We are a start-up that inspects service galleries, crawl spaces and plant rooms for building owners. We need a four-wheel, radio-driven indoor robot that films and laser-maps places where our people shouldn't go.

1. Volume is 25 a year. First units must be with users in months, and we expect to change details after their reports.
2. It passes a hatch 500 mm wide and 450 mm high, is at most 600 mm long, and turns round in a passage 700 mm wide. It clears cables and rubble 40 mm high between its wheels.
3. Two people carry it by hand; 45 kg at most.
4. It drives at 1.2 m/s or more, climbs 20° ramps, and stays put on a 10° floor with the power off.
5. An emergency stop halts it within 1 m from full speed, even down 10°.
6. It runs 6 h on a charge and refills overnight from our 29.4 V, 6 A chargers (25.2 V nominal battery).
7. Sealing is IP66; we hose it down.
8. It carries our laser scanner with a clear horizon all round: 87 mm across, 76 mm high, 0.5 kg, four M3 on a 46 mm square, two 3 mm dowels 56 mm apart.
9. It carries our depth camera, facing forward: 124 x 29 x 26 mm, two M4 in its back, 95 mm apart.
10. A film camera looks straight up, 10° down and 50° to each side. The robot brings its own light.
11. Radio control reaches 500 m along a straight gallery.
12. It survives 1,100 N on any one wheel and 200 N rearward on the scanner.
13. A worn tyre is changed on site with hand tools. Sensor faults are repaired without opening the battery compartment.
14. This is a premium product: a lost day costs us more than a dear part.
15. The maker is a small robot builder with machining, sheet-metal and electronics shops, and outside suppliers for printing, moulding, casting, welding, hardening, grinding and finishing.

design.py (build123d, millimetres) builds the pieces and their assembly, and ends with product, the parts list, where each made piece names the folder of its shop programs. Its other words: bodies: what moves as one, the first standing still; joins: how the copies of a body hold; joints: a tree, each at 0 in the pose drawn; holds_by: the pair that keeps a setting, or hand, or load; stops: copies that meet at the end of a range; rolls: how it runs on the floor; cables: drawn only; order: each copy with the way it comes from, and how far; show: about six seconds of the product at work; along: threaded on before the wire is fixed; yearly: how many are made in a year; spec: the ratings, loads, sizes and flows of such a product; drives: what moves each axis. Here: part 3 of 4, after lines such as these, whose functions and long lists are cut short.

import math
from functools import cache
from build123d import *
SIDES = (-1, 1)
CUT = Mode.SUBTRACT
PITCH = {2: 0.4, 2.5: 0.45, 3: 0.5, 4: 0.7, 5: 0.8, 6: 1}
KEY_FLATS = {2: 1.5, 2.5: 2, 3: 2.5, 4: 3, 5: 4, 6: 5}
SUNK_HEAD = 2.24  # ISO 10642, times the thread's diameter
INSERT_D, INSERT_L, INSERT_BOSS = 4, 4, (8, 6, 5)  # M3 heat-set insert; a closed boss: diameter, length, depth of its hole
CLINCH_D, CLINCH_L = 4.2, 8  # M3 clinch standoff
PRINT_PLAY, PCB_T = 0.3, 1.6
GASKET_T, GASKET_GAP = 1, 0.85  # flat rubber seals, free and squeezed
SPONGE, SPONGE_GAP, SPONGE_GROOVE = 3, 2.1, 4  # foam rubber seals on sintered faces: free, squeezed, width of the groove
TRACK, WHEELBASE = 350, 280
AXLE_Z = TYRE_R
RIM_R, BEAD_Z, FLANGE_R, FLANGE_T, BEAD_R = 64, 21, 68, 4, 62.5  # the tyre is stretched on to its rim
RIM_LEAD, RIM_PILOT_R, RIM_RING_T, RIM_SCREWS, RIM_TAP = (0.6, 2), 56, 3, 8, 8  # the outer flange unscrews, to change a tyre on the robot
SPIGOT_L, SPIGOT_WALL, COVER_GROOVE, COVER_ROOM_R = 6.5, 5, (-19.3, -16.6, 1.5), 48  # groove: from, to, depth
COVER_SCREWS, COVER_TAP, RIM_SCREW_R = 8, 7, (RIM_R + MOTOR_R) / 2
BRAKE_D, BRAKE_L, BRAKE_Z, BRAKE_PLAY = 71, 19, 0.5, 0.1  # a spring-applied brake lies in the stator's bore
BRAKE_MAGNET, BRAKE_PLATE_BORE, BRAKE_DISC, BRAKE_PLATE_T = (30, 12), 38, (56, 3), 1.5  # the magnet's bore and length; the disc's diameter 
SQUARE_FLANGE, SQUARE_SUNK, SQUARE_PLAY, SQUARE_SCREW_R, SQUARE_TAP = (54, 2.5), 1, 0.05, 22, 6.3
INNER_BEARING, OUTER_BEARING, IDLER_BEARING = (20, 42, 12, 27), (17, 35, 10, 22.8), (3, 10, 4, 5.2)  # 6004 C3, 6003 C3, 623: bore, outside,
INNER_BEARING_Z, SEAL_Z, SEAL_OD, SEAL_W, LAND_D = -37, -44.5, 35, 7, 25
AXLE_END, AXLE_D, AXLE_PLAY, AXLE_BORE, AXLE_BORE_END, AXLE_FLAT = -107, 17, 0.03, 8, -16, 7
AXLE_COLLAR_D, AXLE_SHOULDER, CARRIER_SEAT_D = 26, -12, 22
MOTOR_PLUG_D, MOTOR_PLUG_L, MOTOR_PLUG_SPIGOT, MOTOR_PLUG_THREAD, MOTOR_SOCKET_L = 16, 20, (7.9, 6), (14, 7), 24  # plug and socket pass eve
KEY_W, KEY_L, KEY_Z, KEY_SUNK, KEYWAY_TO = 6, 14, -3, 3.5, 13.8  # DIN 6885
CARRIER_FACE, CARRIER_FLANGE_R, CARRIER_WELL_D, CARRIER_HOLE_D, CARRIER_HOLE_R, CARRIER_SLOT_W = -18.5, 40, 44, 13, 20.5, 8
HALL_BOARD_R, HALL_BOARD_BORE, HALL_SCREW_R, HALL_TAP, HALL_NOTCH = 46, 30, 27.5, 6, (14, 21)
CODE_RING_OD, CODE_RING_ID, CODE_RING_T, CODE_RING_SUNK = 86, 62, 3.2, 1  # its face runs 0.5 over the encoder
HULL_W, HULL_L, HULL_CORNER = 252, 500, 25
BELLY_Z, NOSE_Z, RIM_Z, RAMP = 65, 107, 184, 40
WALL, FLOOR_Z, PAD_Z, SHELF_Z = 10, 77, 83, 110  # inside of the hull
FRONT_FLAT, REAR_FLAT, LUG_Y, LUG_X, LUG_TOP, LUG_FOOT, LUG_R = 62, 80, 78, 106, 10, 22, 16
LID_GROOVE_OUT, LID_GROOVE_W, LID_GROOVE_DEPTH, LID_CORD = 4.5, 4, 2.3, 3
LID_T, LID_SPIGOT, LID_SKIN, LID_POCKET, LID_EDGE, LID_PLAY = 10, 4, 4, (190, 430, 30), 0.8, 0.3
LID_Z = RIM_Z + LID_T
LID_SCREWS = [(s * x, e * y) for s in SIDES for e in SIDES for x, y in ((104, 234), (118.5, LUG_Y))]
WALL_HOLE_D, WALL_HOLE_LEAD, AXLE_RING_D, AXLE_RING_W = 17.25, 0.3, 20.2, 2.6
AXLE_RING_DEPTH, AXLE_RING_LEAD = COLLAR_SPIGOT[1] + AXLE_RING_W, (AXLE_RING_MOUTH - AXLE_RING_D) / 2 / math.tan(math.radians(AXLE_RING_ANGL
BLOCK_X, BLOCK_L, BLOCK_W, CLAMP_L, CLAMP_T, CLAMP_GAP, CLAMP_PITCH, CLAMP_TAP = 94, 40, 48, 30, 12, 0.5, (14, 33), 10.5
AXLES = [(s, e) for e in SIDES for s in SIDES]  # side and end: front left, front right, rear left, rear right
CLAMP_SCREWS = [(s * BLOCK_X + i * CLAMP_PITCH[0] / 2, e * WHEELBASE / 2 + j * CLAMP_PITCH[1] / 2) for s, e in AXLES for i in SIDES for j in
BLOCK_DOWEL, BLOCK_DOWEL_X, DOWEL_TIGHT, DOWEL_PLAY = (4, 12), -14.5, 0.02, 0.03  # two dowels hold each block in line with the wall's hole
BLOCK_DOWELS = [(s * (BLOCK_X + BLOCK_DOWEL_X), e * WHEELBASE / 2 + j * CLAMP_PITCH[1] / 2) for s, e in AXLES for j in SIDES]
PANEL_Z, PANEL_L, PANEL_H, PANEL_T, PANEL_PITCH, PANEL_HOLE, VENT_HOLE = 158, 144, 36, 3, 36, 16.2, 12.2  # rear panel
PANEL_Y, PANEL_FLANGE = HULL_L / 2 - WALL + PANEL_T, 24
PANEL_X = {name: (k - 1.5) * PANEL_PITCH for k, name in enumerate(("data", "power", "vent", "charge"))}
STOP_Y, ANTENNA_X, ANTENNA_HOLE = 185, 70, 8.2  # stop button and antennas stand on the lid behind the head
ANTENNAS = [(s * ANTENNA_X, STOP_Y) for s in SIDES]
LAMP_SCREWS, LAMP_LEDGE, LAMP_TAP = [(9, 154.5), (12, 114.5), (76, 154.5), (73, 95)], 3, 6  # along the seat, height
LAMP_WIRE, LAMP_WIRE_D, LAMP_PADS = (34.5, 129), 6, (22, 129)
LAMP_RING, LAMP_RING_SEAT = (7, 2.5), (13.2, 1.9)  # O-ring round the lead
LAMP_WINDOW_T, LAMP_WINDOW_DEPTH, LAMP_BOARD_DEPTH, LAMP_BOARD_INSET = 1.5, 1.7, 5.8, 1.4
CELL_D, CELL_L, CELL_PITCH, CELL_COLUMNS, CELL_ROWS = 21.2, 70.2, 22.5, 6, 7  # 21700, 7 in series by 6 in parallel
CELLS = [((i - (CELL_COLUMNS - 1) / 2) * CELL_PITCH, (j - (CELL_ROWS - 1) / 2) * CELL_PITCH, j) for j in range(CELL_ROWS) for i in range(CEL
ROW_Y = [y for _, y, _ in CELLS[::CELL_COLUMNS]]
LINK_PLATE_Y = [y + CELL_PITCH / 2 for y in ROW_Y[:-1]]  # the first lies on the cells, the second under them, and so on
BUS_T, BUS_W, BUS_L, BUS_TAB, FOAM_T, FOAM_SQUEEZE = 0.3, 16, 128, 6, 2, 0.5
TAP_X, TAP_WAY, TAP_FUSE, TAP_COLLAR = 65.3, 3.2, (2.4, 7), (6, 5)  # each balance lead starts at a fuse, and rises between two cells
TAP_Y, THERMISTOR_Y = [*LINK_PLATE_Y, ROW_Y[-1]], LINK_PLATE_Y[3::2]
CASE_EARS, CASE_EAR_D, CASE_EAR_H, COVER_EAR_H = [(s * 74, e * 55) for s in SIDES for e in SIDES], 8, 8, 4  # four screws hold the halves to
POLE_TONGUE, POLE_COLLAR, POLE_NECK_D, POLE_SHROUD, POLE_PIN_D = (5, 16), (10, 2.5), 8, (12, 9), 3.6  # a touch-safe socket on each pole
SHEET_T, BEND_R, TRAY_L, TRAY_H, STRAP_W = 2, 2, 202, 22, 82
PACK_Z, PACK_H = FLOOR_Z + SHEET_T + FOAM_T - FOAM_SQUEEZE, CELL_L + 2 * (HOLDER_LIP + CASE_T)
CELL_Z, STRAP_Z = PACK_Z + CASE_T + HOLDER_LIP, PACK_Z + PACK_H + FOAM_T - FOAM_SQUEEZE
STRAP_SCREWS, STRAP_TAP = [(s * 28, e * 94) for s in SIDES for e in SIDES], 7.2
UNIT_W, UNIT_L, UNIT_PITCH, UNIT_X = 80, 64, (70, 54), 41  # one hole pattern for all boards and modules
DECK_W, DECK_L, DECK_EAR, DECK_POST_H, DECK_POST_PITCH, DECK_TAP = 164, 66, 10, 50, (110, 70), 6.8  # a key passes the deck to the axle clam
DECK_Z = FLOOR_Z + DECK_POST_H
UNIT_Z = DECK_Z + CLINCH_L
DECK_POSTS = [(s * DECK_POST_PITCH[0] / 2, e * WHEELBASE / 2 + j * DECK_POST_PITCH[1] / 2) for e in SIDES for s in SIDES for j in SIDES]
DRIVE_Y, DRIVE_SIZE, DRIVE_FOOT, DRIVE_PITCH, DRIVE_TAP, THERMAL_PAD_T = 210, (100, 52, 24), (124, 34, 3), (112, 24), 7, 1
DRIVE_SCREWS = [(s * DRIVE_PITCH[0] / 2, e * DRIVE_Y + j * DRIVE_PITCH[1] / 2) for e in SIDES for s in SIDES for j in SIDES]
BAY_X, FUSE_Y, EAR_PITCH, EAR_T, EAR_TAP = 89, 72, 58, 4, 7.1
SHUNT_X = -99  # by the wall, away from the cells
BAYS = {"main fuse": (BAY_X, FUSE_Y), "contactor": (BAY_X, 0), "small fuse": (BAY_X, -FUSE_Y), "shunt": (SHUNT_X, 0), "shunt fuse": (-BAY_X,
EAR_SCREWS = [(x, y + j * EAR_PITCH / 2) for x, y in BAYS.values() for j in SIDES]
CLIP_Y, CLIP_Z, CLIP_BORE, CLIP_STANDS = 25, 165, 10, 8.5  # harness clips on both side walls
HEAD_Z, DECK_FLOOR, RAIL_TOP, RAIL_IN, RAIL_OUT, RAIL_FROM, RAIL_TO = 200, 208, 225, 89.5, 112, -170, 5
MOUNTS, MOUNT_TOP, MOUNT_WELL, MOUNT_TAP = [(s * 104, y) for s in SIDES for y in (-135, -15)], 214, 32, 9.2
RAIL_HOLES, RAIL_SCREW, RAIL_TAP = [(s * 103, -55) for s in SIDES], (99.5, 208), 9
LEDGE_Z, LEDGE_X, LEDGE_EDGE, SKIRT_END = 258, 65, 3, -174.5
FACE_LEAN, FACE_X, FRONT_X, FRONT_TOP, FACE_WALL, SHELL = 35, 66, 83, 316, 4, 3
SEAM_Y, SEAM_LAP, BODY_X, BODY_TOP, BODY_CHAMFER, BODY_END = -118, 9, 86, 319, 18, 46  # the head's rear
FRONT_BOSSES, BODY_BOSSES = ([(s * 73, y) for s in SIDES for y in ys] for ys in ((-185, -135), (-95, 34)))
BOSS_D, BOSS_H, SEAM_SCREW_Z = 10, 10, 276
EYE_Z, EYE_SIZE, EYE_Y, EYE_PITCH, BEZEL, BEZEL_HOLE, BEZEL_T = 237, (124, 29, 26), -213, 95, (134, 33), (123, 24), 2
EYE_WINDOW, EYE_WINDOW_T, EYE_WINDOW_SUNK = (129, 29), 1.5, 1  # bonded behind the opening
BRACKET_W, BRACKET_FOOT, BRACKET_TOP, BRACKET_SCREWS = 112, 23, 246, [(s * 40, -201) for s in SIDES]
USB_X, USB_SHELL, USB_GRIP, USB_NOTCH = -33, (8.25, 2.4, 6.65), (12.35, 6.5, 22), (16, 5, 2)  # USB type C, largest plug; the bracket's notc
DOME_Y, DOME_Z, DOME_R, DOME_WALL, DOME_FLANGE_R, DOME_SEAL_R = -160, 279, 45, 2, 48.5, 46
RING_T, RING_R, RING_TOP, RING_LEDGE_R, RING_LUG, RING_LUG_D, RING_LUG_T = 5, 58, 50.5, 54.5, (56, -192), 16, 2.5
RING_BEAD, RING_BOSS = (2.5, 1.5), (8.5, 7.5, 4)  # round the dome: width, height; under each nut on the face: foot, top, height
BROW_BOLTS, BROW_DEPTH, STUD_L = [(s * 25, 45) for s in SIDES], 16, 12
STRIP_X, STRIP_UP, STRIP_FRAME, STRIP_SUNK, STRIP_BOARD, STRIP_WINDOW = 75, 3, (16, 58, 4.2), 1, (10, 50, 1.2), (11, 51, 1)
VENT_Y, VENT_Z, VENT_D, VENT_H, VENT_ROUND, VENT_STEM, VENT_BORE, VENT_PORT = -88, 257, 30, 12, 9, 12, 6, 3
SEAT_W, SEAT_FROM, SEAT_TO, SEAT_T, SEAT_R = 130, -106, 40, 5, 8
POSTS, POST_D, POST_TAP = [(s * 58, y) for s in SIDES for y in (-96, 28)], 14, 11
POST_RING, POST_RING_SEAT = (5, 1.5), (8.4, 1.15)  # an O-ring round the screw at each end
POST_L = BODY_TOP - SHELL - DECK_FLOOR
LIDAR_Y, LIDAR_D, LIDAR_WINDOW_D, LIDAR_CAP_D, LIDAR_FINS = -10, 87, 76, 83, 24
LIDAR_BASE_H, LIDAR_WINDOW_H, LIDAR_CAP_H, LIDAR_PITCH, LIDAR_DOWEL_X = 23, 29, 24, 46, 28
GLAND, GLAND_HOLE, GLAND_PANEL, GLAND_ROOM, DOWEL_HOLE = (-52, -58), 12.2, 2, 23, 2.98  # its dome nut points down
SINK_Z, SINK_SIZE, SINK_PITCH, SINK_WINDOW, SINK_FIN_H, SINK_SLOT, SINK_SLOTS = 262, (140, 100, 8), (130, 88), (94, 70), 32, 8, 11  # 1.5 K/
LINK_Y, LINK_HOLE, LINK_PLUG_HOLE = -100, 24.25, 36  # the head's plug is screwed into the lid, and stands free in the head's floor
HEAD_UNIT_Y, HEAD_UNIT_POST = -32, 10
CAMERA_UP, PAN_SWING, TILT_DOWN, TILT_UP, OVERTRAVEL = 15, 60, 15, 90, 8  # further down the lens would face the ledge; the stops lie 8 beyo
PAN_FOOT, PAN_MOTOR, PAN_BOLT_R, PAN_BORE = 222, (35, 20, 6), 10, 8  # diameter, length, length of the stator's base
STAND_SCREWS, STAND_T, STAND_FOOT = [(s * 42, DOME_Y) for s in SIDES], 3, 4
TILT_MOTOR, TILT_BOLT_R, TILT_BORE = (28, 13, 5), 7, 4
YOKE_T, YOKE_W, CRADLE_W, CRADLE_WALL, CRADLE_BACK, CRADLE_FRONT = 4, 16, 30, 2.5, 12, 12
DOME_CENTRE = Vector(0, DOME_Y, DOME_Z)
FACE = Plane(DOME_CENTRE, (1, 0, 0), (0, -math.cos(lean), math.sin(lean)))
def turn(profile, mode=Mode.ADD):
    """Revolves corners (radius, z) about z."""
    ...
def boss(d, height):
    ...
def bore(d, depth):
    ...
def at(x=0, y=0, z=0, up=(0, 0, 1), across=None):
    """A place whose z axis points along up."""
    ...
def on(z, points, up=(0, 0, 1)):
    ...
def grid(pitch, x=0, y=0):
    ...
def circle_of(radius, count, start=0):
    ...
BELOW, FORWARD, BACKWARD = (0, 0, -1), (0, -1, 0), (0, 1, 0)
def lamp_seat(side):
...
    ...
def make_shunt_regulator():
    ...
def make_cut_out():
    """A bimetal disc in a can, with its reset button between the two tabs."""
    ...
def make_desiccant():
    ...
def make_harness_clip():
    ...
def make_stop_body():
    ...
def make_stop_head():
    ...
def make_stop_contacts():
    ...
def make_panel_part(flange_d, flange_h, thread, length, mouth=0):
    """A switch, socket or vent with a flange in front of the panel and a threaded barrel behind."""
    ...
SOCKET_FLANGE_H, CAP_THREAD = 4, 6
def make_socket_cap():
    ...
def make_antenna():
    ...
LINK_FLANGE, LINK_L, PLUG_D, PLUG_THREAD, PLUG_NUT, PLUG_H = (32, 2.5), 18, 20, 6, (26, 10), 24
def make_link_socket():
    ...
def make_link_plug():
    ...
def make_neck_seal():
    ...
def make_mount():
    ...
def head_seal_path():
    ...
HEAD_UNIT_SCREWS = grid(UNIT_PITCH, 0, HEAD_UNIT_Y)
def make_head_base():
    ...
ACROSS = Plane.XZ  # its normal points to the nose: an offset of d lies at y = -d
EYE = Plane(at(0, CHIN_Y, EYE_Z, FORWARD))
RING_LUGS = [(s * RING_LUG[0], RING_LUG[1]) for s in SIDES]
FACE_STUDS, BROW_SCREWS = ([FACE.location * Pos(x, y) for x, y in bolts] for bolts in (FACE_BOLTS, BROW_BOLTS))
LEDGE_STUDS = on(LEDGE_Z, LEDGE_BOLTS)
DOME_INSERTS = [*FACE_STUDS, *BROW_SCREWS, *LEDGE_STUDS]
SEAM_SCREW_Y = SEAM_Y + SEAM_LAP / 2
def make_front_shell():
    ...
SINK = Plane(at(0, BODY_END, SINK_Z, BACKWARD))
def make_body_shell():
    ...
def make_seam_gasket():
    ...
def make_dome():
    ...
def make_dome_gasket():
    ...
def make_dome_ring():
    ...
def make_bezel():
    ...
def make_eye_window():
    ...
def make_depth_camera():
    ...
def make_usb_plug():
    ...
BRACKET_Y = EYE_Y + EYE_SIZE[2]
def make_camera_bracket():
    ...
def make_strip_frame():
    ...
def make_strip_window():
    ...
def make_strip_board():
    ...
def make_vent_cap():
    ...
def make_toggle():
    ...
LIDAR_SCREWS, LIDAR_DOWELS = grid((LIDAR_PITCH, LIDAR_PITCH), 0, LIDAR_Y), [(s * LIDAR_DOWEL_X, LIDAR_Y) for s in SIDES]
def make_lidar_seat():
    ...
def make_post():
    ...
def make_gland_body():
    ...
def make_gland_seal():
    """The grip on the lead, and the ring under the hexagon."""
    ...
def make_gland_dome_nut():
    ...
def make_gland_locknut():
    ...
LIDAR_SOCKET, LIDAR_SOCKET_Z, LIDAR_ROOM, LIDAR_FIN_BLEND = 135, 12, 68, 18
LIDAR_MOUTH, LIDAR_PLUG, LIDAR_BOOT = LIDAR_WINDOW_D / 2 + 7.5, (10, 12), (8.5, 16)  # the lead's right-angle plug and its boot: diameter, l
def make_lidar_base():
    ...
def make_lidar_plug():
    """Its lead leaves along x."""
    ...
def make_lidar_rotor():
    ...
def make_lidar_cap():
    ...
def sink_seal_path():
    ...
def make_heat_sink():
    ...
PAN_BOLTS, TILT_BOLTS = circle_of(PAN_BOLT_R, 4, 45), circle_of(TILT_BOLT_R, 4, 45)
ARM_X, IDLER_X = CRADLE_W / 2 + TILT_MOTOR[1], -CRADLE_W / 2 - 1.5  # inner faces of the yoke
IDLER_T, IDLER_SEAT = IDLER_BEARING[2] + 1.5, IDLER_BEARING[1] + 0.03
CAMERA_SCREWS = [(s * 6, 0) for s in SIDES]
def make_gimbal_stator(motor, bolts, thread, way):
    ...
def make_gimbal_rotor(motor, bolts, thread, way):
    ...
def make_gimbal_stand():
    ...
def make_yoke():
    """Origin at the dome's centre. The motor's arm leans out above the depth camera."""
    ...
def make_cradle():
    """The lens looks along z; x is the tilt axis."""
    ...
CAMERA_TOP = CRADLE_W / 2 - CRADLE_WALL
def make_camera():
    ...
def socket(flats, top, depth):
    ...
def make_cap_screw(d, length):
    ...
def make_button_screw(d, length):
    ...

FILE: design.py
def make_sunk_screw(d, length):
    with BuildPart() as screw:
        turn([(0, -length), (d / 2, -length), (d / 2, (1 - SUNK_HEAD) * d / 2), (SUNK_HEAD * d / 2, 0), (0, 0)])
        socket(KEY_FLATS[d - 1 if d > 3 else 2.5], 0, 0.45 * d)
    return screw.part


def make_set_screw(d, length):
    with BuildPart() as screw:
        boss(d, -length)
        socket(d / 2, 0, 0.7 * d)
    return screw.part


BONDED_SEAL = (3.6, 4.8, 7.5, 1)  # inside of the lip, inside and outside of the steel ring, thickness


def make_bonded_lip():
    r, web, t = BONDED_SEAL[0] / 2, BONDED_SEAL[1] / 2, BONDED_SEAL[3]
    with BuildPart() as lip:
        turn([(r, 0.3), (r + 0.15, -0.15), (r + 0.3, -0.15), (web, 0), (web, t), (r + 0.3, t + 0.15), (r + 0.15, t + 0.15), (r, t - 0.3)])
    return lip.part


def make_nut(d, flats, height):
    with BuildPart() as nut:
        with BuildSketch():
            RegularPolygon(flats / 2, 6, major_radius=False)
            Circle(d / 2, mode=CUT)
        extrude(amount=height)
    return nut.part


def make_dome_nut():
    with BuildPart() as nut:
        add(make_nut(3, 5.5, 2.4))
        turn([(0, 3.6), (1.5, 3.6), (1.5, 2.4), (2.6, 2.4), (2.6, 6, 2.5), (0, 6)])
    return nut.part


STANDOFF_FLATS, STANDOFF_STUD, STANDOFF_NECK, STANDOFF_THREAD = 5.5, 6, 0.75, 6


def make_hex_standoff(length):
    with BuildPart() as standoff:
        boss(1.18 * STANDOFF_FLATS, length)
        chamfer(standoff.edges().filter_by(GeomType.CIRCLE), 0.08 * STANDOFF_FLATS)
        with BuildSketch():
            RegularPolygon(STANDOFF_FLATS / 2, 6, major_radius=False, rotation=30)
        extrude(amount=length, mode=Mode.INTERSECT)
        with Locations((0, 0, length)):
            bore(3, STANDOFF_THREAD)
        boss(3 - 1.3 * PITCH[3], -STANDOFF_NECK)
        with Locations((0, 0, -STANDOFF_NECK)):
            boss(3, STANDOFF_NECK - STANDOFF_STUD)
        chamfer(standoff.edges().group_by(Axis.Z)[0], 0.6 * PITCH[3])
    return standoff.part


def make_insert():
    with BuildPart() as insert:
        boss(INSERT_D, -INSERT_L)
        Hole(1.5)
    return insert.part


def make_disc(d, length):
    with BuildPart() as disc:
        boss(d, length)
    return disc.part


def make_o_ring(inside, cord):
    with BuildPart() as ring:
        Torus((inside + cord) / 2, cord / 2)
    return ring.part


# ---------------------------------------------------------------- places
WHEELS = [at(s * TRACK / 2, e * WHEELBASE / 2, AXLE_Z, (s, 0, 0), (0, 0, 1)) for s, e in AXLES]
GIMBAL = Location(DOME_CENTRE)
CAMERA = GIMBAL * Rotation(90 - CAMERA_UP, 0, 0)
PAN, TILT = at(0, DOME_Y, PAN_FOOT), GIMBAL * at(ARM_X, up=(-1, 0, 0))
LID_FITTING_Z, LIDAR_Z = LID_Z + GASKET_GAP, BODY_TOP + SEAT_T
GLAND_PLACE, COMPUTER_PLACE = at(*GLAND, BODY_TOP - SHELL, BELOW), SINK.location * at(up=BELOW)
SHELL_SCREWS = on(HEAD_Z, FRONT_BOSSES + BODY_BOSSES, BELOW)
UNITS = [at(s * UNIT_X, e * WHEELBASE / 2, UNIT_Z) for e in SIDES for s in SIDES]  # controller, power board, switch, radio
BMS_PLACE, DRIVER_PLACE = at(z=STRAP_Z + CLINCH_L), at(0, HEAD_UNIT_Y, DECK_FLOOR + HEAD_UNIT_POST)
DRIVES = [Location((0, e * DRIVE_Y, SHELF_Z), (0, 0, 90 + 90 * e)) for e in SIDES]
VENTS = [at(s * (BODY_X + GASKET_GAP), VENT_Y, VENT_Z, (s, 0, 0), BELOW) for s in SIDES]
STOP_PLACE, PLUG_PLACE = at(0, STOP_Y, LID_FITTING_Z), at(0, LINK_Y, LID_FITTING_Z + LINK_FLANGE[1])
POLES_AT = [at(CASE_X, e * POLE_SOCKET_Y, PACK_Z + PACK_H / 2, (1, 0, 0)) for e in SIDES]  # minus, plus
CUT_OUT_PLACE, USB_PLACE = at(SHUNT_X, CUT_OUT_Y, FLOOR_Z + SHUNT[2]), at(USB_X, BRACKET_Y, EYE_Z, FORWARD)
LIDAR_PLUG_PLACE = at(0, LIDAR_Y, LIDAR_Z) * Rotation(0, 0, LIDAR_SOCKET) * at(LIDAR_MOUTH, 0, LIDAR_SOCKET_Z, (1, 0, 0))
TAPS = [at(TAP_X, y, CELL_Z if k % 2 else CELL_Z + CELL_L + BUS_T) for k, y in enumerate(TAP_Y)]


def panel(name, behind=False):
    return at(PANEL_X[name], PANEL_Y - PANEL_T, PANEL_Z, FORWARD) if behind else at(PANEL_X[name], PANEL_Y + GASKET_GAP, PANEL_Z, BACKWARD)


def copies(piece, places, *inner):
    """The piece at each place, or at each inner place of each."""
    return [place * within * piece for place in places for within in inner or [Location()]]


if __name__ == "__main__":
    cap_m3x6, cap_m3x8, cap_m3x10 = (make_cap_screw(3, length) for length in (6, 8, 10))
    cap_m2x6, button_m3x8 = make_cap_screw(2, 6), make_button_screw(3, 8)
    insert, clinch, panel_nut, thin_nut = make_insert(), make_ring(CLINCH_D, 3, CLINCH_L), make_nut(16, 19, 3), make_nut(12, 18, 6)
    desiccant, window = make_desiccant(), make_lamp_window()
    seats, strips = [lamp_seat(s).location for s in SIDES], [cheek(s).offset(-STRIP_SUNK).location for s in SIDES]
    assembly = Compound(children=[
        Location() * make_tub(),  # Tub-1
        at(z=RIM_Z - LID_GROOVE_DEPTH + LID_CORD / 2) * make_cord(lid_seal_path(), LID_CORD),  # Lid seal-1
        at(z=RIM_Z) * make_lid(),  # Lid-1
        *copies(make_sunk_screw(5, 20), on(LID_Z, LID_SCREWS)),  # Lid screw
        *copies(make_disc(*BLOCK_DOWEL), on(PAD_Z - DOWEL_DEPTH, BLOCK_DOWELS)),  # Block dowel
        *copies(make_axle_block(), [Location((s * BLOCK_X, e * WHEELBASE / 2, PAD_Z), (0, 0, 90 - 90 * s)) for s, e in AXLES]),  # Axle block
        *copies(make_axle_cap(), [at(s * BLOCK_X, e * WHEELBASE / 2, AXLE_Z + AXLE_FLAT) for s, e in AXLES]),  # Axle cap

        *copies(make_cap_screw(6, 45), on(AXLE_Z + AXLE_FLAT + CLAMP_T, CLAMP_SCREWS)),  # Clamp screw
        *copies(make_tyre(), [at(s * TRACK / 2, e * WHEELBASE / 2, AXLE_Z, (-1, 0, 0), (0, 0, 1)) for s, e in AXLES]),  # Tyre
        *copies(make_hub(), WHEELS),  # Hub
        *copies(make_rim_ring(), WHEELS, at(z=BEAD_Z)),  # Rim ring
        *copies(make_button_screw(3, 10), WHEELS, *on(BEAD_Z + RIM_RING_T, RIM_BOLTS)),  # Rim screw
        *copies(make_hub_cover(), WHEELS),  # Hub cover
        *copies(make_sunk_screw(3, 10), WHEELS, *on(COVER_FACE, COVER_BOLTS, BELOW)),  # Cover screw
        *copies(make_o_ring(112, 2), WHEELS, at(z=sum(COVER_GROOVE[:2]) / 2)),  # Cover O-ring
        *copies(make_magnet_ring(), WHEELS),  # Magnet ring
        *copies(make_ring(CODE_RING_OD, CODE_RING_ID, CODE_RING_T), WHEELS, at(z=INNER_BEARING_END)),  # Code ring
        *copies(make_shaft_seal(), WHEELS, at(z=SEAL_Z)),  # Shaft seal
        *copies(make_outer_ring(INNER_BEARING), WHEELS, at(z=INNER_BEARING_Z)),  # Cover bearing outer
        *copies(make_inner_ring(INNER_BEARING), WHEELS, at(z=INNER_BEARING_Z)),  # Cover bearing inner
        *copies(make_outer_ring(OUTER_BEARING), WHEELS, at(z=OUTER_BEARING_Z)),  # Hub bearing outer
        *copies(make_inner_ring(OUTER_BEARING), WHEELS, at(z=OUTER_BEARING_Z)),  # Hub bearing inner
        *copies(make_axle(), WHEELS),  # Axle
        *copies(make_potting(), WHEELS, at(z=AXLE_END + MOTOR_PLUG_SPIGOT[1])),  # Potting
        *copies(make_motor_plug(), WHEELS, at(z=AXLE_END, up=BELOW)),  # Motor plug
        *copies(make_motor_socket(), WHEELS, at(z=AXLE_END - MOTOR_PLUG_L, up=BELOW)),  # Motor socket
        *copies(make_key(), WHEELS, at(CARRIER_SEAT_D / 2 - KEY_SUNK, 0, KEY_Z, (1, 0, 0), (0, 0, 1))),  # Key
        *copies(make_stator_carrier(), WHEELS),  # Stator carrier
        *copies(make_stator_core(), WHEELS),  # Stator core
        *copies(make_stator_winding(), WHEELS),  # Stator winding
        *copies(make_brake_body(), WHEELS, at(z=BRAKE_Z)),  # Brake body
        *copies(make_brake_disc(), WHEELS, at(z=BRAKE_Z + BRAKE_DISC_Z + BRAKE_PLAY)),  # Brake disc
        *copies(make_cap_screw(3, 20), WHEELS, *on(BRAKE_Z + BRAKE_MAGNET[1], BRAKE_BOLTS)),  # Brake screw
        *copies(make_brake_hub(), WHEELS, at(z=OUTER_BEARING_Z, up=BELOW)),  # Brake hub
        *copies(make_sunk_screw(3, 8), WHEELS, *on(OUTER_BEARING_Z - SQUARE_FLANGE[1], SQUARE_BOLTS, BELOW)),  # Brake hub screw
        *copies(make_hall_board(), WHEELS, at(z=CARRIER_FACE, up=BELOW)),  # Hall board
        *copies(make_button_screw(3, 6), WHEELS, *on(CARRIER_FACE - PCB_T, circle_of(HALL_SCREW_R, 3), BELOW)),  # Hall screw
        *copies(make_axle_collar(), WHEELS, at(z=WALL_FACE)),  # Axle collar
        *copies(make_o_ring(AXLE_D, 2), WHEELS, at(z=WALL_FACE - AXLE_RING_DEPTH + AXLE_RING_W / 2)),  # Axle O-ring
        Location() * make_left_lamp_housing(),  # Left lamp housing-1
        Location() * make_right_lamp_housing(),  # Right lamp housing-1
        lamp_face(-1).offset(-LAMP_BOARD_DEPTH).location * make_left_lamp_board(),  # Left lamp board-1
        lamp_face(1).offset(-LAMP_BOARD_DEPTH).location * make_right_lamp_board(),  # Right lamp board-1
        lamp_face(-1).offset(LAMP_WINDOW_T - LAMP_WINDOW_DEPTH).location * Rotation(0, 180, 0) * window,  # Lamp window-1
        lamp_face(1).offset(-LAMP_WINDOW_DEPTH).location * window,  # Lamp window-2
        *copies(make_o_ring(*LAMP_RING), [seat * at(s * LAMP_WIRE[0], LAMP_WIRE[1], LAMP_RING_SEAT[1] / 2) for s, seat in zip(SIDES, seats)]),  # Lamp O-ring
        *copies(cap_m3x8, [seat * at(s * t, z, LAMP_LEDGE) for s, seat in zip(SIDES, seats) for t, z in LAMP_SCREWS]),  # Lamp screw
        at(z=FLOOR_Z) * make_battery_tray(),  # Battery tray-1
        *copies(make_battery_pad(), [at(z=FLOOR_Z + SHEET_T), at(z=PACK_Z + PACK_H)]),  # Battery pad
        at(z=PACK_Z) * make_pack_case(),  # Pack case-1
        at(z=PACK_Z + PACK_H, up=BELOW) * make_pack_cover(),  # Pack cover-1
        *copies(insert, on(PACK_Z + PACK_H / 2, CASE_EARS)),  # Pack insert
        *copies(cap_m3x8, on(PACK_Z + PACK_H / 2 + COVER_EAR_H, CASE_EARS)),  # Pack screw
        *copies(make_pole_socket(), POLES_AT),  # Pole socket
        *copies(make_pole_plug(), POLES_AT, at(z=POLE_SHROUD[1])),  # Pole plug
        *copies(make_cell_holder(), [at(z=CELL_Z), at(z=CELL_Z + CELL_L, up=BELOW)]),  # Cell holder
        *copies(make_cell(), [at(x, y, CELL_Z + CELL_L, BELOW) if row % 2 else at(x, y, CELL_Z) for x, y, row in CELLS]),  # Cell
        *copies(make_link_plate(), [at(0, y, CELL_Z - BUS_T if k % 2 else CELL_Z + CELL_L) for k, y in enumerate(LINK_PLATE_Y)]),  # Link plate
        *copies(make_end_plate(), [at(0, ROW_Y[0], CELL_Z - BUS_T), at(0, ROW_Y[-1], CELL_Z + CELL_L + BUS_T, BELOW)]),  # End plate
        *copies(make_disc(*TAP_FUSE), TAPS),  # Tap fuse
        at(z=FLOOR_Z + SHEET_T) * make_battery_strap(),  # Battery strap-1
        *copies(make_cap_screw(5, 10), on(FLOOR_Z + 2 * SHEET_T, STRAP_SCREWS)),  # Strap screw
        BMS_PLACE * make_module(BMS),  # Battery manager-1
        *copies(make_hex_standoff(DECK_POST_H), on(FLOOR_Z, DECK_POSTS)),  # Deck post
        *copies(make_deck(), [at(0, e * WHEELBASE / 2, DECK_Z) for e in SIDES]),  # Deck
        *copies(cap_m3x6, on(DECK_Z + SHEET_T, DECK_POSTS)),  # Deck screw
        *copies(clinch, [*UNITS, BMS_PLACE], *on(-CLINCH_L, grid(UNIT_PITCH))),  # Clinch standoff
        *copies(cap_m3x6, [*UNITS, BMS_PLACE], *on(PCB_T, grid(UNIT_PITCH))),  # Board screw
        UNITS[0] * make_controller_board(),  # Controller board-1
        UNITS[1] * make_power_board(),  # Power board-1
        UNITS[2] * make_module(SWITCH),  # Ethernet switch-1
        UNITS[3] * make_module(RADIO),  # Radio-1
        *copies(make_thermal_pad(), DRIVES),  # Thermal pad
        *copies(make_motor_drive(), DRIVES, at(z=THERMAL_PAD_T)),  # Motor drive
        *copies(cap_m3x10, on(SHELF_Z + THERMAL_PAD_T + DRIVE_FOOT[2], DRIVE_SCREWS)),  # Drive screw
        at(*BAYS["main fuse"], FLOOR_Z) * make_eared_unit(FUSE_HOLDER),  # Main fuse-1
        at(*BAYS["small fuse"], FLOOR_Z) * make_eared_unit(FUSE_HOLDER),  # Small fuse-1
        at(*BAYS["contactor"], FLOOR_Z) * make_eared_unit(CONTACTOR),  # Contactor-1
        at(*BAYS["shunt"], FLOOR_Z) * make_shunt_regulator(),  # Shunt regulator-1
        at(*BAYS["shunt fuse"], FLOOR_Z) * make_eared_unit(FUSE_HOLDER),  # Shunt fuse-1
        CUT_OUT_PLACE * make_cut_out(),  # Thermal cut-out-1
        *copies(cap_m3x6, [at(SHUNT_X, 0, FLOOR_Z + SHUNT[2])], *on(CUT_OUT_FLANGE[2], CUT_OUT_SCREWS)),  # Cut-out screw
        *copies(make_cap_screw(4, 10), on(FLOOR_Z + EAR_T, EAR_SCREWS)),  # Ear screw
        *copies(desiccant, [at(-BAY_X, -LUG_Y, FLOOR_Z), at(58, HEAD_UNIT_Y, DECK_FLOOR)]),  # Desiccant
        *copies(make_harness_clip(), [at(s * (HULL_W / 2 - WALL), e * CLIP_Y, CLIP_Z, (-s, 0, 0)) for s, e in AXLES]),  # Harness clip
        STOP_PLACE * make_stop_body(),  # Stop body-1
        STOP_PLACE * make_stop_head(),  # Stop head-1
        STOP_PLACE * make_stop_contacts(),  # Stop contacts-1
        panel("power") * make_panel_part(PANEL_FLANGE, 2, 16, 28),  # Power switch-1
        panel("charge") * make_panel_part(PANEL_FLANGE, SOCKET_FLANGE_H, 16, 15, 12),  # Charge socket-1
        panel("data") * make_panel_part(PANEL_FLANGE, SOCKET_FLANGE_H, 16, 15, 12),  # Data socket-1
        *copies(make_socket_cap(), [panel("charge"), panel("data")], at(z=SOCKET_FLANGE_H)),  # Socket cap
        *copies(panel_nut, [at(0, STOP_Y, LID_Z - LID_SKIN, BELOW), panel("power", True)]),  # Switch nut
        *copies(panel_nut, [panel(name, True) for name in ("charge", "data")]),  # Socket nut
        panel("vent") * make_panel_part(17, 6, 12, 10),  # Hull vent-1
        *copies(make_ring(PANEL_FLANGE, 16, GASKET_T), [*[panel(name) for name in PANEL_X if name != "vent"], STOP_PLACE], at(z=-GASKET_GAP)),  # Panel seal
        *copies(make_ring(17, 12, GASKET_T), [panel("vent"), *VENTS], at(z=-GASKET_GAP)),  # Vent seal
        *copies(thin_nut, [panel("vent", True), *[vent * at(z=-SHELL - GASKET_GAP, up=BELOW) for vent in VENTS]]),  # Vent nut
        *copies(make_antenna(), on(LID_FITTING_Z, ANTENNAS)),  # Antenna
        *copies(make_ring(16, 8, GASKET_T), on(LID_Z, ANTENNAS)),  # Antenna seal
        *copies(make_nut(8, 13, 4), on(LID_Z - LID_SKIN, ANTENNAS, BELOW)),  # Antenna nut
        at(0, LINK_Y, LID_FITTING_Z) * make_link_socket(),  # Head socket-1
        at(0, LINK_Y, LID_Z) * make_ring(LINK_FLANGE[0], 24, GASKET_T),  # Head socket seal-1
        at(0, LINK_Y, LID_Z - LID_SKIN, BELOW) * make_nut(24, 30, 5),  # Head socket nut-1
        at(0, LINK_Y, LID_Z) * make_neck_seal(),  # Neck seal-1
        *copies(make_mount(), on(LID_Z, MOUNTS)),  # Rubber mount
        *copies(make_sunk_screw(5, 20), on(RAIL_TOP, MOUNTS)),  # Mount screw
        Location() * make_head_base(),  # Head base-1
        *copies(make_button_screw(4, 8), [at(s * RAIL_SCREW[0], RAIL_FROM, RAIL_SCREW[1], FORWARD) for s in SIDES]),  # Rail screw
        at(z=DECK_FLOOR - SPONGE_GAP + SPONGE / 2) * make_cord(head_seal_path(), SPONGE),  # Head seal-1
        PLUG_PLACE * make_link_plug(),  # Head plug-1
        *copies(make_ring(6, 3.2, HEAD_UNIT_POST), on(DECK_FLOOR, HEAD_UNIT_SCREWS)),  # Driver spacer
        DRIVER_PLACE * make_module(GIMBAL_DRIVER),  # Gimbal driver-1
        *copies(make_ring(7, 3.2, 0.5), [DRIVER_PLACE], *on(PCB_T, grid(UNIT_PITCH))),  # Driver washer
        *copies(make_cap_screw(3, 16), [DRIVER_PLACE], *on(PCB_T + 0.5, grid(UNIT_PITCH))),  # Driver screw
        at(0, BRACKET_Y, DECK_FLOOR) * make_camera_bracket(),  # Camera bracket-1
        *copies(cap_m3x6, on(DECK_FLOOR + SHEET_T, BRACKET_SCREWS)),  # Bracket screw
        at(0, EYE_Y, EYE_Z, FORWARD) * make_depth_camera(),  # Depth camera-1
        *copies(make_button_screw(4, 6), [at(s * EYE_PITCH / 2, BRACKET_Y + SHEET_T, EYE_Z, BACKWARD) for s in SIDES]),  # Depth camera screw
        USB_PLACE * make_usb_plug(),  # USB plug-1
        Location() * make_front_shell(),  # Front shell-1
        Location() * make_body_shell(),  # Body shell-1
        *copies(insert, on(DECK_FLOOR, FRONT_BOSSES + BODY_BOSSES, BELOW)),  # Foot insert
        *copies(make_ring(BONDED_SEAL[2], BONDED_SEAL[1], BONDED_SEAL[3]), SHELL_SCREWS),  # Bonded seal ring
        *copies(make_bonded_lip(), SHELL_SCREWS),  # Bonded seal lip
        *copies(make_button_screw(3, 16), SHELL_SCREWS, at(z=BONDED_SEAL[3])),  # Shell screw
        ACROSS.offset(-SEAM_Y - SEAM_LAP - SPONGE_GAP).location * make_seam_gasket(),  # Seam gasket-1
        *copies(insert, [at(s * FRONT_X, SEAM_SCREW_Y, SEAM_SCREW_Z, (s, 0, 0)) for s in SIDES]),  # Seam insert
        *copies(button_m3x8, [at(s * BODY_X, SEAM_SCREW_Y, SEAM_SCREW_Z, (s, 0, 0)) for s in SIDES]),  # Seam screw
        EYE.offset(-BEZEL_T).location * make_bezel(),  # Bezel-1
        EYE.offset(EYE_WINDOW_SUNK - FACE_WALL - EYE_WINDOW_T).location * make_eye_window(),  # Eye window-1
        GIMBAL * make_dome_gasket(),  # Dome gasket-1
        GIMBAL * make_dome(),  # Dome-1
        GIMBAL * make_dome_ring(),  # Dome ring-1
        *copies(insert, DOME_INSERTS),  # Dome insert
        *copies(make_set_screw(3, STUD_L), LEDGE_STUDS, at(z=STUD_L - INSERT_L)),  # Dome stud
        *copies(make_set_screw(3, STUD_L + RING_BOSS[2]), FACE_STUDS, at(z=STUD_L + RING_BOSS[2] - INSERT_L)),  # Face stud
        *copies(make_dome_nut(), [*[stud * Pos(0, 0, RING_BOSS[2]) for stud in FACE_STUDS], *LEDGE_STUDS], at(z=RING_T)),  # Dome nut
        *copies(button_m3x8, BROW_SCREWS, at(z=RING_T)),  # Brow screw
        *copies(insert, on(LEDGE_Z, RING_LUGS)),  # Lug insert
        *copies(make_sunk_screw(3, 6), on(LEDGE_Z + RING_LUG_T, RING_LUGS)),  # Lug screw
        *copies(make_strip_board(), strips),  # Strip board
        *copies(make_strip_frame(), strips),  # Strip frame
        *copies(make_strip_window(), strips, at(z=STRIP_FRAME[2] - STRIP_WINDOW[2])),  # Strip window
        *copies(make_vent_cap(), VENTS),  # Vent cap
        *copies(make_disc(9.5, 0.3), VENTS, at(z=-VENT_STEM, up=BELOW)),  # Vent membrane
        *copies(make_toggle(), [shoulder(s) for s in SIDES]),  # Toggle switch
        *copies(make_ring(8, 5, GASKET_T), [shoulder(s) for s in SIDES]),  # Toggle seal
        *copies(make_nut(5, 7, 1.6), [shoulder(s) for s in SIDES], at(z=GASKET_GAP)),  # Toggle nut
        *copies(make_post(), on(DECK_FLOOR, POSTS)),  # Post
        *copies(make_o_ring(*POST_RING), [*on(DECK_FLOOR, POSTS), *on(DECK_FLOOR + POST_L, POSTS, BELOW)], at(z=POST_RING_SEAT[1] / 2)),  # Post O-ring
        *copies(make_sunk_screw(4, 16), on(HEAD_Z, POSTS, BELOW)),  # Post screw
        at(z=BODY_TOP) * make_lidar_seat(),  # Lidar seat-1
        *copies(make_sunk_screw(4, 16), on(LIDAR_Z, POSTS)),  # Seat screw
        GLAND_PLACE * make_gland_body(),  # Gland body-1
        GLAND_PLACE * make_gland_seal(),  # Gland seal-1
        GLAND_PLACE * make_gland_dome_nut(),  # Gland dome nut-1
        GLAND_PLACE * make_gland_locknut(),  # Gland locknut-1
        *copies(make_disc(3, 8), on(BODY_TOP, LIDAR_DOWELS)),  # Lidar dowel
        *copies(make_sunk_screw(3, 10), on(BODY_TOP, LIDAR_SCREWS, BELOW)),  # Lidar screw
        at(0, LIDAR_Y, LIDAR_Z) * make_lidar_base(),  # Lidar base-1
        LIDAR_PLUG_PLACE * make_lidar_plug(),  # Lidar plug-1
        at(0, LIDAR_Y, LIDAR_Z + LIDAR_BASE_H) * make_lidar_rotor(),  # Lidar rotor-1
        at(0, LIDAR_Y, LIDAR_Z + LIDAR_BASE_H) * make_ring(LIDAR_WINDOW_D, LIDAR_ROOM, LIDAR_WINDOW_H),  # Lidar window-1
        at(0, LIDAR_Y, LIDAR_Z + LIDAR_BASE_H + LIDAR_WINDOW_H) * make_lidar_cap(),  # Lidar cap-1
        SINK.offset(SPONGE_GAP - SPONGE / 2).location * make_cord(sink_seal_path(), SPONGE),  # Sink seal-1
        SINK.location * make_heat_sink(),  # Heat sink-1
        *copies(insert, [SINK.location], *on(0, grid(SINK_PITCH))),  # Sink insert
        *copies(make_cap_screw(3, 12), [SINK.location], *on(SINK_SIZE[2], grid(SINK_PITCH))),  # Sink screw
        COMPUTER_PLACE * make_module(COMPUTER, COMPUTER_BASE + 0.5),  # Computer-1
        *copies(cap_m3x8, [COMPUTER_PLACE], *on(COMPUTER_BASE + 0.5, grid(UNIT_PITCH))),  # Computer screw
        at(0, DOME_Y, DECK_FLOOR) * make_gimbal_stand(),  # Gimbal stand-1
        *copies(cap_m3x8, on(DECK_FLOOR + STAND_FOOT, STAND_SCREWS)),  # Stand screw
        PAN * make_gimbal_stator(PAN_MOTOR, PAN_BOLTS, 2.5, PAN_BORE),  # Pan stator-1
        PAN * make_gimbal_rotor(PAN_MOTOR, PAN_BOLTS, 2.5, PAN_BORE),  # Pan rotor-1
        *copies(make_cap_screw(2.5, 8), [PAN], *on(-STAND_T, PAN_BOLTS, BELOW), *on(PAN_MOTOR[1] + YOKE_T, PAN_BOLTS)),  # Pan screw
        GIMBAL * make_yoke(),  # Yoke-1
        TILT * make_gimbal_stator(TILT_MOTOR, TILT_BOLTS, 2, TILT_BORE),  # Tilt stator-1
        CAMERA * at(ARM_X, up=(-1, 0, 0)) * make_gimbal_rotor(TILT_MOTOR, TILT_BOLTS, 2, TILT_BORE),  # Tilt rotor-1
        *copies(make_cap_screw(2, 8), [TILT], *on(-YOKE_T, TILT_BOLTS, BELOW)),  # Arm screw
        *copies(cap_m2x6, [CAMERA * at(CAMERA_TOP, up=(-1, 0, 0))], *on(0, TILT_BOLTS)),  # Cradle screw
        CAMERA * make_cradle(),  # Cradle-1
        CAMERA * make_camera(),  # Camera-1
        *copies(cap_m2x6, [CAMERA * at(x, CRADLE_W / 2, z, BACKWARD) for x, z in CAMERA_SCREWS]),  # Camera screw
        GIMBAL * at(IDLER_X - IDLER_T, up=(1, 0, 0)) * make_outer_ring(IDLER_BEARING),  # Idler outer-1
        GIMBAL * at(IDLER_X - IDLER_T, up=(1, 0, 0)) * make_inner_ring(IDLER_BEARING),  # Idler inner-1
        GIMBAL * at(IDLER_X - IDLER_T - 0.5, up=(1, 0, 0)) * make_disc(3, 10),  # Idler pin-1
    ])


# ---------------------------------------------------------------- product
ALU, SHEET, NYLON, BLACK, BLACK_ALU = "aluminium 6061-T6", "aluminium 5052-H32", "PA12", "#232426 plastic", "#1c1d20 anodised aluminium"
WHEEL_NAMES = ["front left wheel", "front right wheel", "rear left wheel", "rear right wheel"]


def names(piece, first, last=None):
    return [f"{piece}-{k}" for k in range(first, (last or first) + 1)]


def share(piece, each, k):
    """The k-th set of that many copies."""
    return names(piece, each * (k - 1) + 1, each * k)


def made(name, material, finish, **more):
    return {name: {"folder": name.lower().replace(" ", "_"), "material": material, "finish": finish, **more}}


def bought(what, finish, grams, material=None, threads=None):
    return {"bought": what, "finish": finish, "grams": grams, **({"material": material} if material else {}), **({"threads": threads} if threads else {})}


def screw(what, finish="stainless steel"):
    return {"bought": what, "finish": finish}


def thread(male, d, start, end, points=((0, 0),), pitch=None):
    return [{"male": male, "d": d, "pitch": pitch or PITCH[d], "from": [x, y, start], "to": [x, y, end]} for x, y in points]


def standoff_threads(length):
    return thread(True, 3, -STANDOFF_NECK, -STANDOFF_STUD) + thread(False, 3, length, length - STANDOFF_THREAD)


def put(what, way=None, travel=30):
    what = [what] if isinstance(what, str) else what
    return {"put": what, "from": list(way), "travel": travel} if way else {"put": what}


def group(name, *steps):
    return {"group": name, "steps": list(steps)}


ABOVE = (0, 0, 1)

def wheel_steps(k, side):
    out, inward = (side, 0, 0), (-side, 0, 0)
    return [
        group(f"stator {k}", put(f"Stator carrier-{k}"), put([f"Stator core-{k}", f"Stator winding-{k}"], out, 45)),
        group(f"axle {k}", put(f"Axle-{k}"), put(f"Key-{k}", ABOVE, 15), put(f"@stator {k}", out, 60), put([f"Brake body-{k}", f"Brake disc-{k}"], out, 40), put(share("Brake screw", 3, k), out, 45),
              put(f"Hall board-{k}", inward, 95), put(share("Hall screw", 3, k), inward, 20), put(f"Motor plug-{k}", inward, 15), {**put(f"Potting-{k}"), "in_place": "poured"}),
        group(f"cover {k}", put(f"Hub cover-{k}"), put(f"Shaft seal-{k}", out, 35), put([f"Cover bearing outer-{k}", f"Cover bearing inner-{k}"], out),
              put(f"Code ring-{k}", out, 20), put(f"Cover O-ring-{k}", out, 15)),
        group(f"wheel {k}", put(f"Hub-{k}"), put([f"Hub bearing outer-{k}", f"Hub bearing inner-{k}"], inward, 60), put(f"Brake hub-{k}", inward, 50), put(share("Brake hub screw", len(SQUARE_BOLTS), k), inward, 55),
              put(f"Magnet ring-{k}", inward, 45), put(f"@axle {k}", inward, 60), put(f"@cover {k}", inward, 125), put(share("Cover screw", COVER_SCREWS, k), inward),
              put(f"Axle collar-{k}", inward, 95), put(f"Axle O-ring-{k}", inward, 95)),
        put(share("Block dowel", 2, k), ABOVE, 115), put(f"Axle block-{k}", ABOVE, 110), put(f"@wheel {k}", out, 95), put(f"Axle cap-{k}", ABOVE, 90), put(share("Clamp screw", 4, k), ABOVE, 115),
        put(f"Motor socket-{k}", inward, 15), put(f"Tyre-{k}", out, 65), put(f"Rim ring-{k}", out, 20), put(share("Rim screw", RIM_SCREWS, k), out, 15)]


def lamp_steps(k, side, hand):
    face, seat = lamp_face(side).z_dir, lamp_seat(side).z_dir
    return [group(f"lamp {k}", put(f"{hand} lamp housing-1"), put(f"{hand} lamp board-1", face), put(f"Lamp window-{k}", face), put(f"Lamp O-ring-{k}", -seat, 10)),
            put(f"@lamp {k}", seat, 50), put(share("Lamp screw", 4, k), seat)]


def deck_steps(k, first, second):
    return [group(f"deck {k}", put(f"Deck-{k}"), put(share("Clinch standoff", 8, k), BELOW, 15), put([first, second], ABOVE, 15), put(share("Board screw", 8, k), ABOVE, 20)),
            put(f"@deck {k}", ABOVE, 70), put(share("Deck screw", 4, k), ABOVE, 70)]


def cheek_steps(k, side):
    out = cheek(side).z_dir
    return [put(f"Strip board-{k}", out, 15), put(f"Strip frame-{k}", out, 15), put(f"Strip window-{k}", out, 15), put(f"Seam insert-{k}", (side, 0, 0), 15)]


def flank_steps(k, side):
    return [group(f"vent {k}", put(f"Vent cap-{k}"), put(f"Vent membrane-{k}", (-side, 0, 0), 10), put(f"Vent seal-{k + 1}", (-side, 0, 0), 20)),
            put(f"@vent {k}", (side, 0, 0), 20), put(f"Vent nut-{k + 1}", (-side, 0, 0), 15),
            put(f"Toggle switch-{k}", (-side, 0, -1), 25), put(f"Toggle seal-{k}", (side, 0, 1), 20), put(f"Toggle nut-{k}", (side, 0, 1), 20)]


LOOK, CAMERA_UPWARD = Plane(CAMERA).z_dir, Plane(CAMERA).y_dir
LEFT, RIGHT = (-1, 0, 0), (1, 0, 0)
LINKS = len(LINK_PLATE_Y)
TAPPED_PLATES = [*names("Link plate", 1, LINKS), "End plate-2"]
BATTERY_STEPS = [
    *[group(f"plate {k}", put(plate), put(f"Tap fuse-{k}", ABOVE, 10)) for k, plate in enumerate(TAPPED_PLATES, 1)],
    group("case", put("Pack case-1"), put(names("Pack insert", 1, 4), ABOVE, 15)),
    group("cells", put("Cell holder-1"), put(names("Cell", 1, len(CELLS)), ABOVE, 45), put("Cell holder-2", ABOVE, 45),
          *[put(f"@plate {k}", ABOVE if k % 2 else BELOW, 45) for k in range(1, LINKS + 2)], put("End plate-1", BELOW, 45), put("Pole socket-1", FORWARD, 15), put("Pole socket-2", BACKWARD, 15),
          put("@case", BELOW, 45), put("Pack cover-1", ABOVE, 45), put(names("Pack screw", 1, 4), ABOVE, 55)),
    group("strap", put("Battery strap-1"), put(names("Clinch standoff", 17, 20), BELOW, 15), put("Battery manager-1", ABOVE, 15), put(names("Board screw", 17, 20), ABOVE, 15),
          put("Battery pad-2", BELOW, 80)),
    put("Battery tray-1", ABOVE, 110), put("Battery pad-1", ABOVE, 110), put("@cells", ABOVE, 110), put("@strap", ABOVE, 110), put(names("Strap screw", 1, 4), ABOVE, 115),
    put(names("Pole plug", 1, 2), RIGHT, 10)]
GIMBAL_STEPS = [
    group("camera", put("Cradle-1"), put(["Tilt stator-1", "Tilt rotor-1"], RIGHT, 15), put(names("Cradle screw", 1, 4), LEFT, 40), put("Camera-1", -LOOK, 45), put(names("Camera screw", 1, 2), CAMERA_UPWARD, 15)),
    group("idler", put(["Idler outer-1", "Idler inner-1"]), put("Idler pin-1", LEFT, 15)),  # pressed with the inner ring on an anvil
    group("gimbal", put("Gimbal stand-1"), put(["Pan stator-1", "Pan rotor-1"], ABOVE, 15), put(names("Pan screw", 1, 4), BELOW, 25), put("Yoke-1", ABOVE, 15), put(names("Pan screw", 5, 8), ABOVE, 60),
          put("@camera", ABOVE, 45), put(names("Arm screw", 1, 4), RIGHT, 15), put("@idler", LEFT, 15))]
SHELL_STEPS = [
    group("front", put("Front shell-1"), put(names("Foot insert", 1, 4), BELOW, 15), put([*names("Lug insert", 1, 2), *names("Dome insert", 9, 12)], ABOVE, 70),
          put(names("Dome insert", 1, 8), FACE.z_dir, 20), put("Eye window-1", BACKWARD, 110), put("Bezel-1", FORWARD, 15),
          put("Dome gasket-1", FACE.z_dir, 60), put("Dome-1", FACE.z_dir, 60), put("Dome ring-1", FACE.z_dir, 60), put(names("Lug screw", 1, 2), ABOVE, 70),
          put(names("Brow screw", 1, 2), FACE.z_dir, 15), put(names("Dome stud", 1, 4), ABOVE, 13), put(names("Dome nut", 7, 10), ABOVE, 8),
          put(names("Face stud", 1, 6), FACE.z_dir, 20), put(names("Dome nut", 1, 6), FACE.z_dir, 20), *cheek_steps(1, -1), *cheek_steps(2, 1)),
    group("body", put("Body shell-1"), put(names("Foot insert", 5, 8), BELOW, 15), put(names("Sink insert", 1, 4), BACKWARD, 15), put("Seam gasket-1", FORWARD, 15), *flank_steps(1, -1), *flank_steps(2, 1),
          put(["Gland body-1", "Gland seal-1", "Gland dome nut-1"], BELOW), put("Gland locknut-1", ABOVE, 15)),
    group("shells", put("@body"), put("@front", FORWARD), put("Seam screw-1", LEFT, 15), put("Seam screw-2", RIGHT, 15)),
    group("lidar", put("Lidar seat-1"), put(names("Lidar dowel", 1, 2), ABOVE, 15),
          put(["Lidar base-1", "Lidar rotor-1", "Lidar window-1", "Lidar cap-1", "Lidar plug-1"], ABOVE, 15), put(names("Lidar screw", 1, 4), BELOW, 15)),
    group("computer", put("Heat sink-1"), put("Sink seal-1", FORWARD, 15), put("Computer-1", FORWARD, 15), put(names("Computer screw", 1, 4), FORWARD))]
HEAD_STEPS = group(
    "head", put("Head base-1"), put("Head seal-1", ABOVE), put(names("Rail screw", 1, 2), FORWARD, 15),
    put(names("Driver spacer", 1, 4), ABOVE), put("Gimbal driver-1", ABOVE), put(names("Driver washer", 1, 4), ABOVE), put(names("Driver screw", 1, 4), ABOVE), put("Desiccant-2", ABOVE),
    put("Camera bracket-1", ABOVE), put(names("Bracket screw", 1, 2), ABOVE, 50), put("Depth camera-1", FORWARD), put(names("Depth camera screw", 1, 2), BACKWARD, 15),
    put("@gimbal", ABOVE, 60), put(names("Stand screw", 1, 2), ABOVE, 100), put("USB plug-1", BACKWARD, 15), put(names("Post O-ring", 1, 4), ABOVE), put(names("Post", 1, 4), ABOVE),
    put(names("Post screw", 1, 4), BELOW, 20), put(names("Post O-ring", 5, 8), ABOVE, 10),
    {"put": ["@shells"], "path": [[0, 0, 2], [0, -2.5, 0], [0, 0, 125]]},  # past the depth camera, then straight down on to the seal
    put([*names("Bonded seal ring", 1, 8), *names("Bonded seal lip", 1, 8)], BELOW, 10), put(names("Shell screw", 1, 8), BELOW, 20),
    put("@lidar", ABOVE, 20), put(names("Seat screw", 1, 4), ABOVE), put("@computer", BACKWARD), put(names("Sink screw", 1, 4), BACKWARD))
ORDER = [
    put("Tub-1"), put([*names("Panel seal", 1, 3), "Vent seal-1"], BACKWARD, 15), put(["Power switch-1", "Charge socket-1", "Data socket-1", "Hull vent-1"], BACKWARD, 40),
    put(["Switch nut-2", *names("Socket nut", 1, 2), "Vent nut-1"], FORWARD, 35), put(names("Socket cap", 1, 2), BACKWARD, 20),
    *lamp_steps(1, -1, "Left"), *lamp_steps(2, 1, "Right"), *[step for k, (side, _) in enumerate(AXLES, 1) for step in wheel_steps(k, side)],
    {"put": ["Thermal pad-1"], "from": ABOVE, "travel": 80}, {"put": ["Motor drive-1"], "from": ABOVE, "travel": 80},
    {"put": ["Thermal pad-2"], "path": [[0, 0, 12], [0, -45, 0], [0, 0, 70]]}, {"put": ["Motor drive-2"], "path": [[0, 0, 11], [0, -45, 0], [0, 0, 70]]}, put(names("Drive screw", 1, 8), ABOVE, 12),
    group("shunt", put("Shunt regulator-1"), put("Thermal cut-out-1", ABOVE, 15), put(names("Cut-out screw", 1, 2), ABOVE, 25)), put("@shunt", ABOVE, 110),
    put(["Main fuse-1", "Small fuse-1", "Shunt fuse-1", "Contactor-1", "Desiccant-1"], ABOVE, 110), put(names("Ear screw", 1, len(EAR_SCREWS)), ABOVE, 115), *BATTERY_STEPS, put(names("Deck post", 1, 8), ABOVE, 115),
    *deck_steps(1, "Controller board-1", "Power board-1"), *deck_steps(2, "Ethernet switch-1", "Radio-1"), put(names("Harness clip", 1, 4)[::2], RIGHT, 15), put(names("Harness clip", 1, 4)[1::2], LEFT, 15),
    group("lid", put("Lid-1"), put(["Head socket seal-1", "Panel seal-4", *names("Antenna seal", 1, 2)], ABOVE, 15), put(["Head socket-1", *names("Antenna", 1, 2), *names("Rubber mount", 1, 4)], ABOVE),
          put(["Stop body-1", "Stop head-1"], ABOVE), put(["Head socket nut-1", "Switch nut-1", *names("Antenna nut", 1, 2)], BELOW, 20), put("Stop contacts-1", BELOW, 15), put("Neck seal-1", ABOVE, 15)),
    put("Lid seal-1", ABOVE, 15), put("@lid", ABOVE, 40), put(names("Lid screw", 1, 8), ABOVE),
    *GIMBAL_STEPS, *SHELL_STEPS, HEAD_STEPS, put("Head plug-1", ABOVE, 15), put("@head", ABOVE, 85), put(names("Mount screw", 1, 4), ABOVE, 25)]

WHEEL_PIECES = ["Tyre", "Hub", "Rim ring", "Hub cover", "Cover O-ring", "Magnet ring", "Code ring", "Shaft seal", "Cover bearing outer", "Hub bearing outer", "Brake hub", "Brake disc"]
WHEEL_JOINS = [("Tyre", "Hub", "press"), ("Magnet ring", "Hub", "glue"), ("Code ring", "Hub cover", "glue"), ("Shaft seal", "Hub cover", "press"), ("Cover bearing outer", "Hub cover", "press"),
               ("Hub bearing outer", "Hub", "press"), ("Stator carrier", "Axle", "press"),
               ("Stator core", "Stator carrier", "glue"), ("Axle cap", "Axle", "clamp"), ("Potting", "Axle", "glue"), ("Motor plug", "Axle", "glue")]


def plates_of(row):
    """The two plates that a cell of that row is welded to."""
    return ["End plate-1" if row == 0 else f"Link plate-{row}", "End plate-2" if row == LINKS else f"Link plate-{row + 1}"]


# Metal threads are set with medium threadlocker, the axle clamps to 5 N m; the tyres are stretched over a knurl.
JOINS = [
    *[[f"{a}-{k}", f"{b}-{k}", how] for k in range(1, 5) for a, b, how in WHEEL_JOINS],
    *[[f"Cell-{k}", plate, "weld"] for k, (_, _, row) in enumerate(CELLS, 1) for plate in plates_of(row)],
    *[[f"Tap fuse-{k}", plate, "solder"] for k, plate in enumerate(TAPPED_PLATES, 1)],
    *[[f"Pole socket-{k}", f"End plate-{k}", "solder"] for k in (1, 2)],
    *[[copy, "Tub-1", "press"] for copy in names("Block dowel", 1, len(BLOCK_DOWELS))],
    *[[f"Clinch standoff-{k + 1}", ["Deck-1", "Deck-2", "Battery strap-1"][k // 8], "press"] for k in range(20)],
    *[[copy, "Front shell-1", "press"] for copy in (*names("Foot insert", 1, 4), *names("Seam insert", 1, 2), *names("Lug insert", 1, 2), *names("Dome insert", 1, 12))],  # knurled inserts are melted in
    *[[copy, "Body shell-1", "press"] for copy in (*names("Foot insert", 5, 8), *names("Sink insert", 1, 4))],  # melted in too
    *[[copy, "Pack case-1", "press"] for copy in names("Pack insert", 1, 4)],  # melted in too
    *[[copy, "Tub-1", "glue"] for copy in names("Harness clip", 1, 4)],
    *[[copy, f"{hand} lamp housing-1", "glue"] for k, hand in ((1, "Left"), (2, "Right")) for copy in (f"{hand} lamp board-1", f"Lamp window-{k}")],
    *[join for k in (1, 2) for join in ([f"Strip frame-{k}", "Front shell-1", "glue"], [f"Strip window-{k}", f"Strip frame-{k}", "glue"],
                                        [f"Vent membrane-{k}", f"Vent cap-{k}", "glue"], [f"Lidar dowel-{k}", "Lidar seat-1", "press"])],
    ["Bezel-1", "Front shell-1", "glue"], ["Eye window-1", "Front shell-1", "glue"], ["Dome gasket-1", "Front shell-1", "glue"], ["Seam gasket-1", "Body shell-1", "glue"], ["Neck seal-1", "Lid-1", "glue"],
    ["Battery pad-1", "Battery tray-1", "glue"], ["Battery pad-2", "Battery strap-1", "glue"], ["Desiccant-1", "Tub-1", "glue"], ["Desiccant-2", "Head base-1", "glue"], ["Idler outer-1", "Yoke-1", "glue"], ["Idler pin-1", "Cradle-1", "glue"], ["Idler inner-1", "Idler pin-1", "press"]]

WHEEL_MOTOR = "frameless outer-rotor brushless motor 115 x 32, 27 slots, 30 poles, 24 V 200 W, 6.3 N m, 10k thermistor in the winding"
WHEEL_BRAKE = "slim spring-applied brake 71 x 19 for a square hub, 3.2 N m, 24 V, 16.5 W to release and 1.4 W to stay released"
MOTOR_LINK = "keyed in-line motor {} 16 mm, 3 power contacts 15 A and 30 A peak, 10 signal contacts, coupling thread M14 x 1"
POLE_LINK = "touch-safe keyed single-pole battery connector 60 V 70 A, panel socket and latching right-angle plug"
STOP = "sealed emergency stop switch for a 16 mm hole, 24 mm collar, 30 mm head, twist release, two break contacts, IP67"
LIDAR = "spinning lidar 87 mm with its own brushless motor, 64 channels, 24 V 16 W, IP68"
PAN_UNIT, TILT_UNIT = "hollow-shaft gimbal motor 35 x 20 with magnetic encoder, 12 V, 0.1 N m", "hollow-shaft gimbal motor 28 x 13 with magnetic encoder, 12 V, 0.05 N m"
SOCKET_THREADS = thread(True, 16, -15, 0, pitch=1.5) + thread(False, 12, SOCKET_FLANGE_H - 9, SOCKET_FLANGE_H, pitch=1)
SPONGE_CORD, BONDED, CABLE_GLAND = "closed-cell foam rubber cord 3 mm, EPDM, spliced to a ring", "bonded seal M3, 3.6 x 7.5 x 1, stainless and nitrile", "cable gland M12 x 1.5, cable 3.5 to 7 mm, nylon, IP68"
PIECES = {
    **made("Tub", ALU, "aluminium"), **made("Lid", ALU, "aluminium"), **made("Axle block", ALU, "aluminium"), **made("Axle cap", ALU, "aluminium"),
    **made("Hub", ALU, BLACK_ALU), **made("Hub cover", ALU, BLACK_ALU), **made("Rim ring", SHEET, BLACK_ALU), **made("Stator carrier", ALU, "aluminium"),
    **made("Axle", "stainless steel 420", "stainless steel"),  # the bar is bought hardened and tempered, QT800
    **made("Axle collar", ALU, BLACK_ALU), **made("Brake hub", "stainless steel 303", "stainless steel"), **made("Hall board", "FR4", "green plastic"),
    **made("Left lamp housing", NYLON, BLACK), **made("Right lamp housing", NYLON, BLACK), **made("Left lamp board", "FR4", BLACK), **made("Right lamp board", "FR4", BLACK), **made("Lamp window", "PC", "clear"),
    **made("Battery tray", SHEET, "aluminium"), **made("Battery strap", SHEET, "aluminium"), **made("Battery pad", "foam", "black foam"), **made("Cell holder", NYLON, BLACK),
    **made("Pack case", NYLON, BLACK), **made("Pack cover", NYLON, BLACK), **made("Link plate", "copper", "copper"), **made("End plate", "copper", "copper"), **made("Deck", SHEET, "aluminium"),
    **made("Controller board", "FR4", "green plastic"), **made("Power board", "FR4", "green plastic"), **made("Neck seal", "foam", "black foam"),
    **made("Head base", ALU, BLACK_ALU), **made("Camera bracket", SHEET, "aluminium"), **made("Front shell", NYLON, "#333538 plastic"), **made("Body shell", NYLON, BLACK),
    **made("Seam gasket", "foam", "black foam"), **made("Eye window", "PC", "clear"),
    **made("Bezel", NYLON, BLACK), **made("Dome ring", NYLON, "#333538 plastic"),
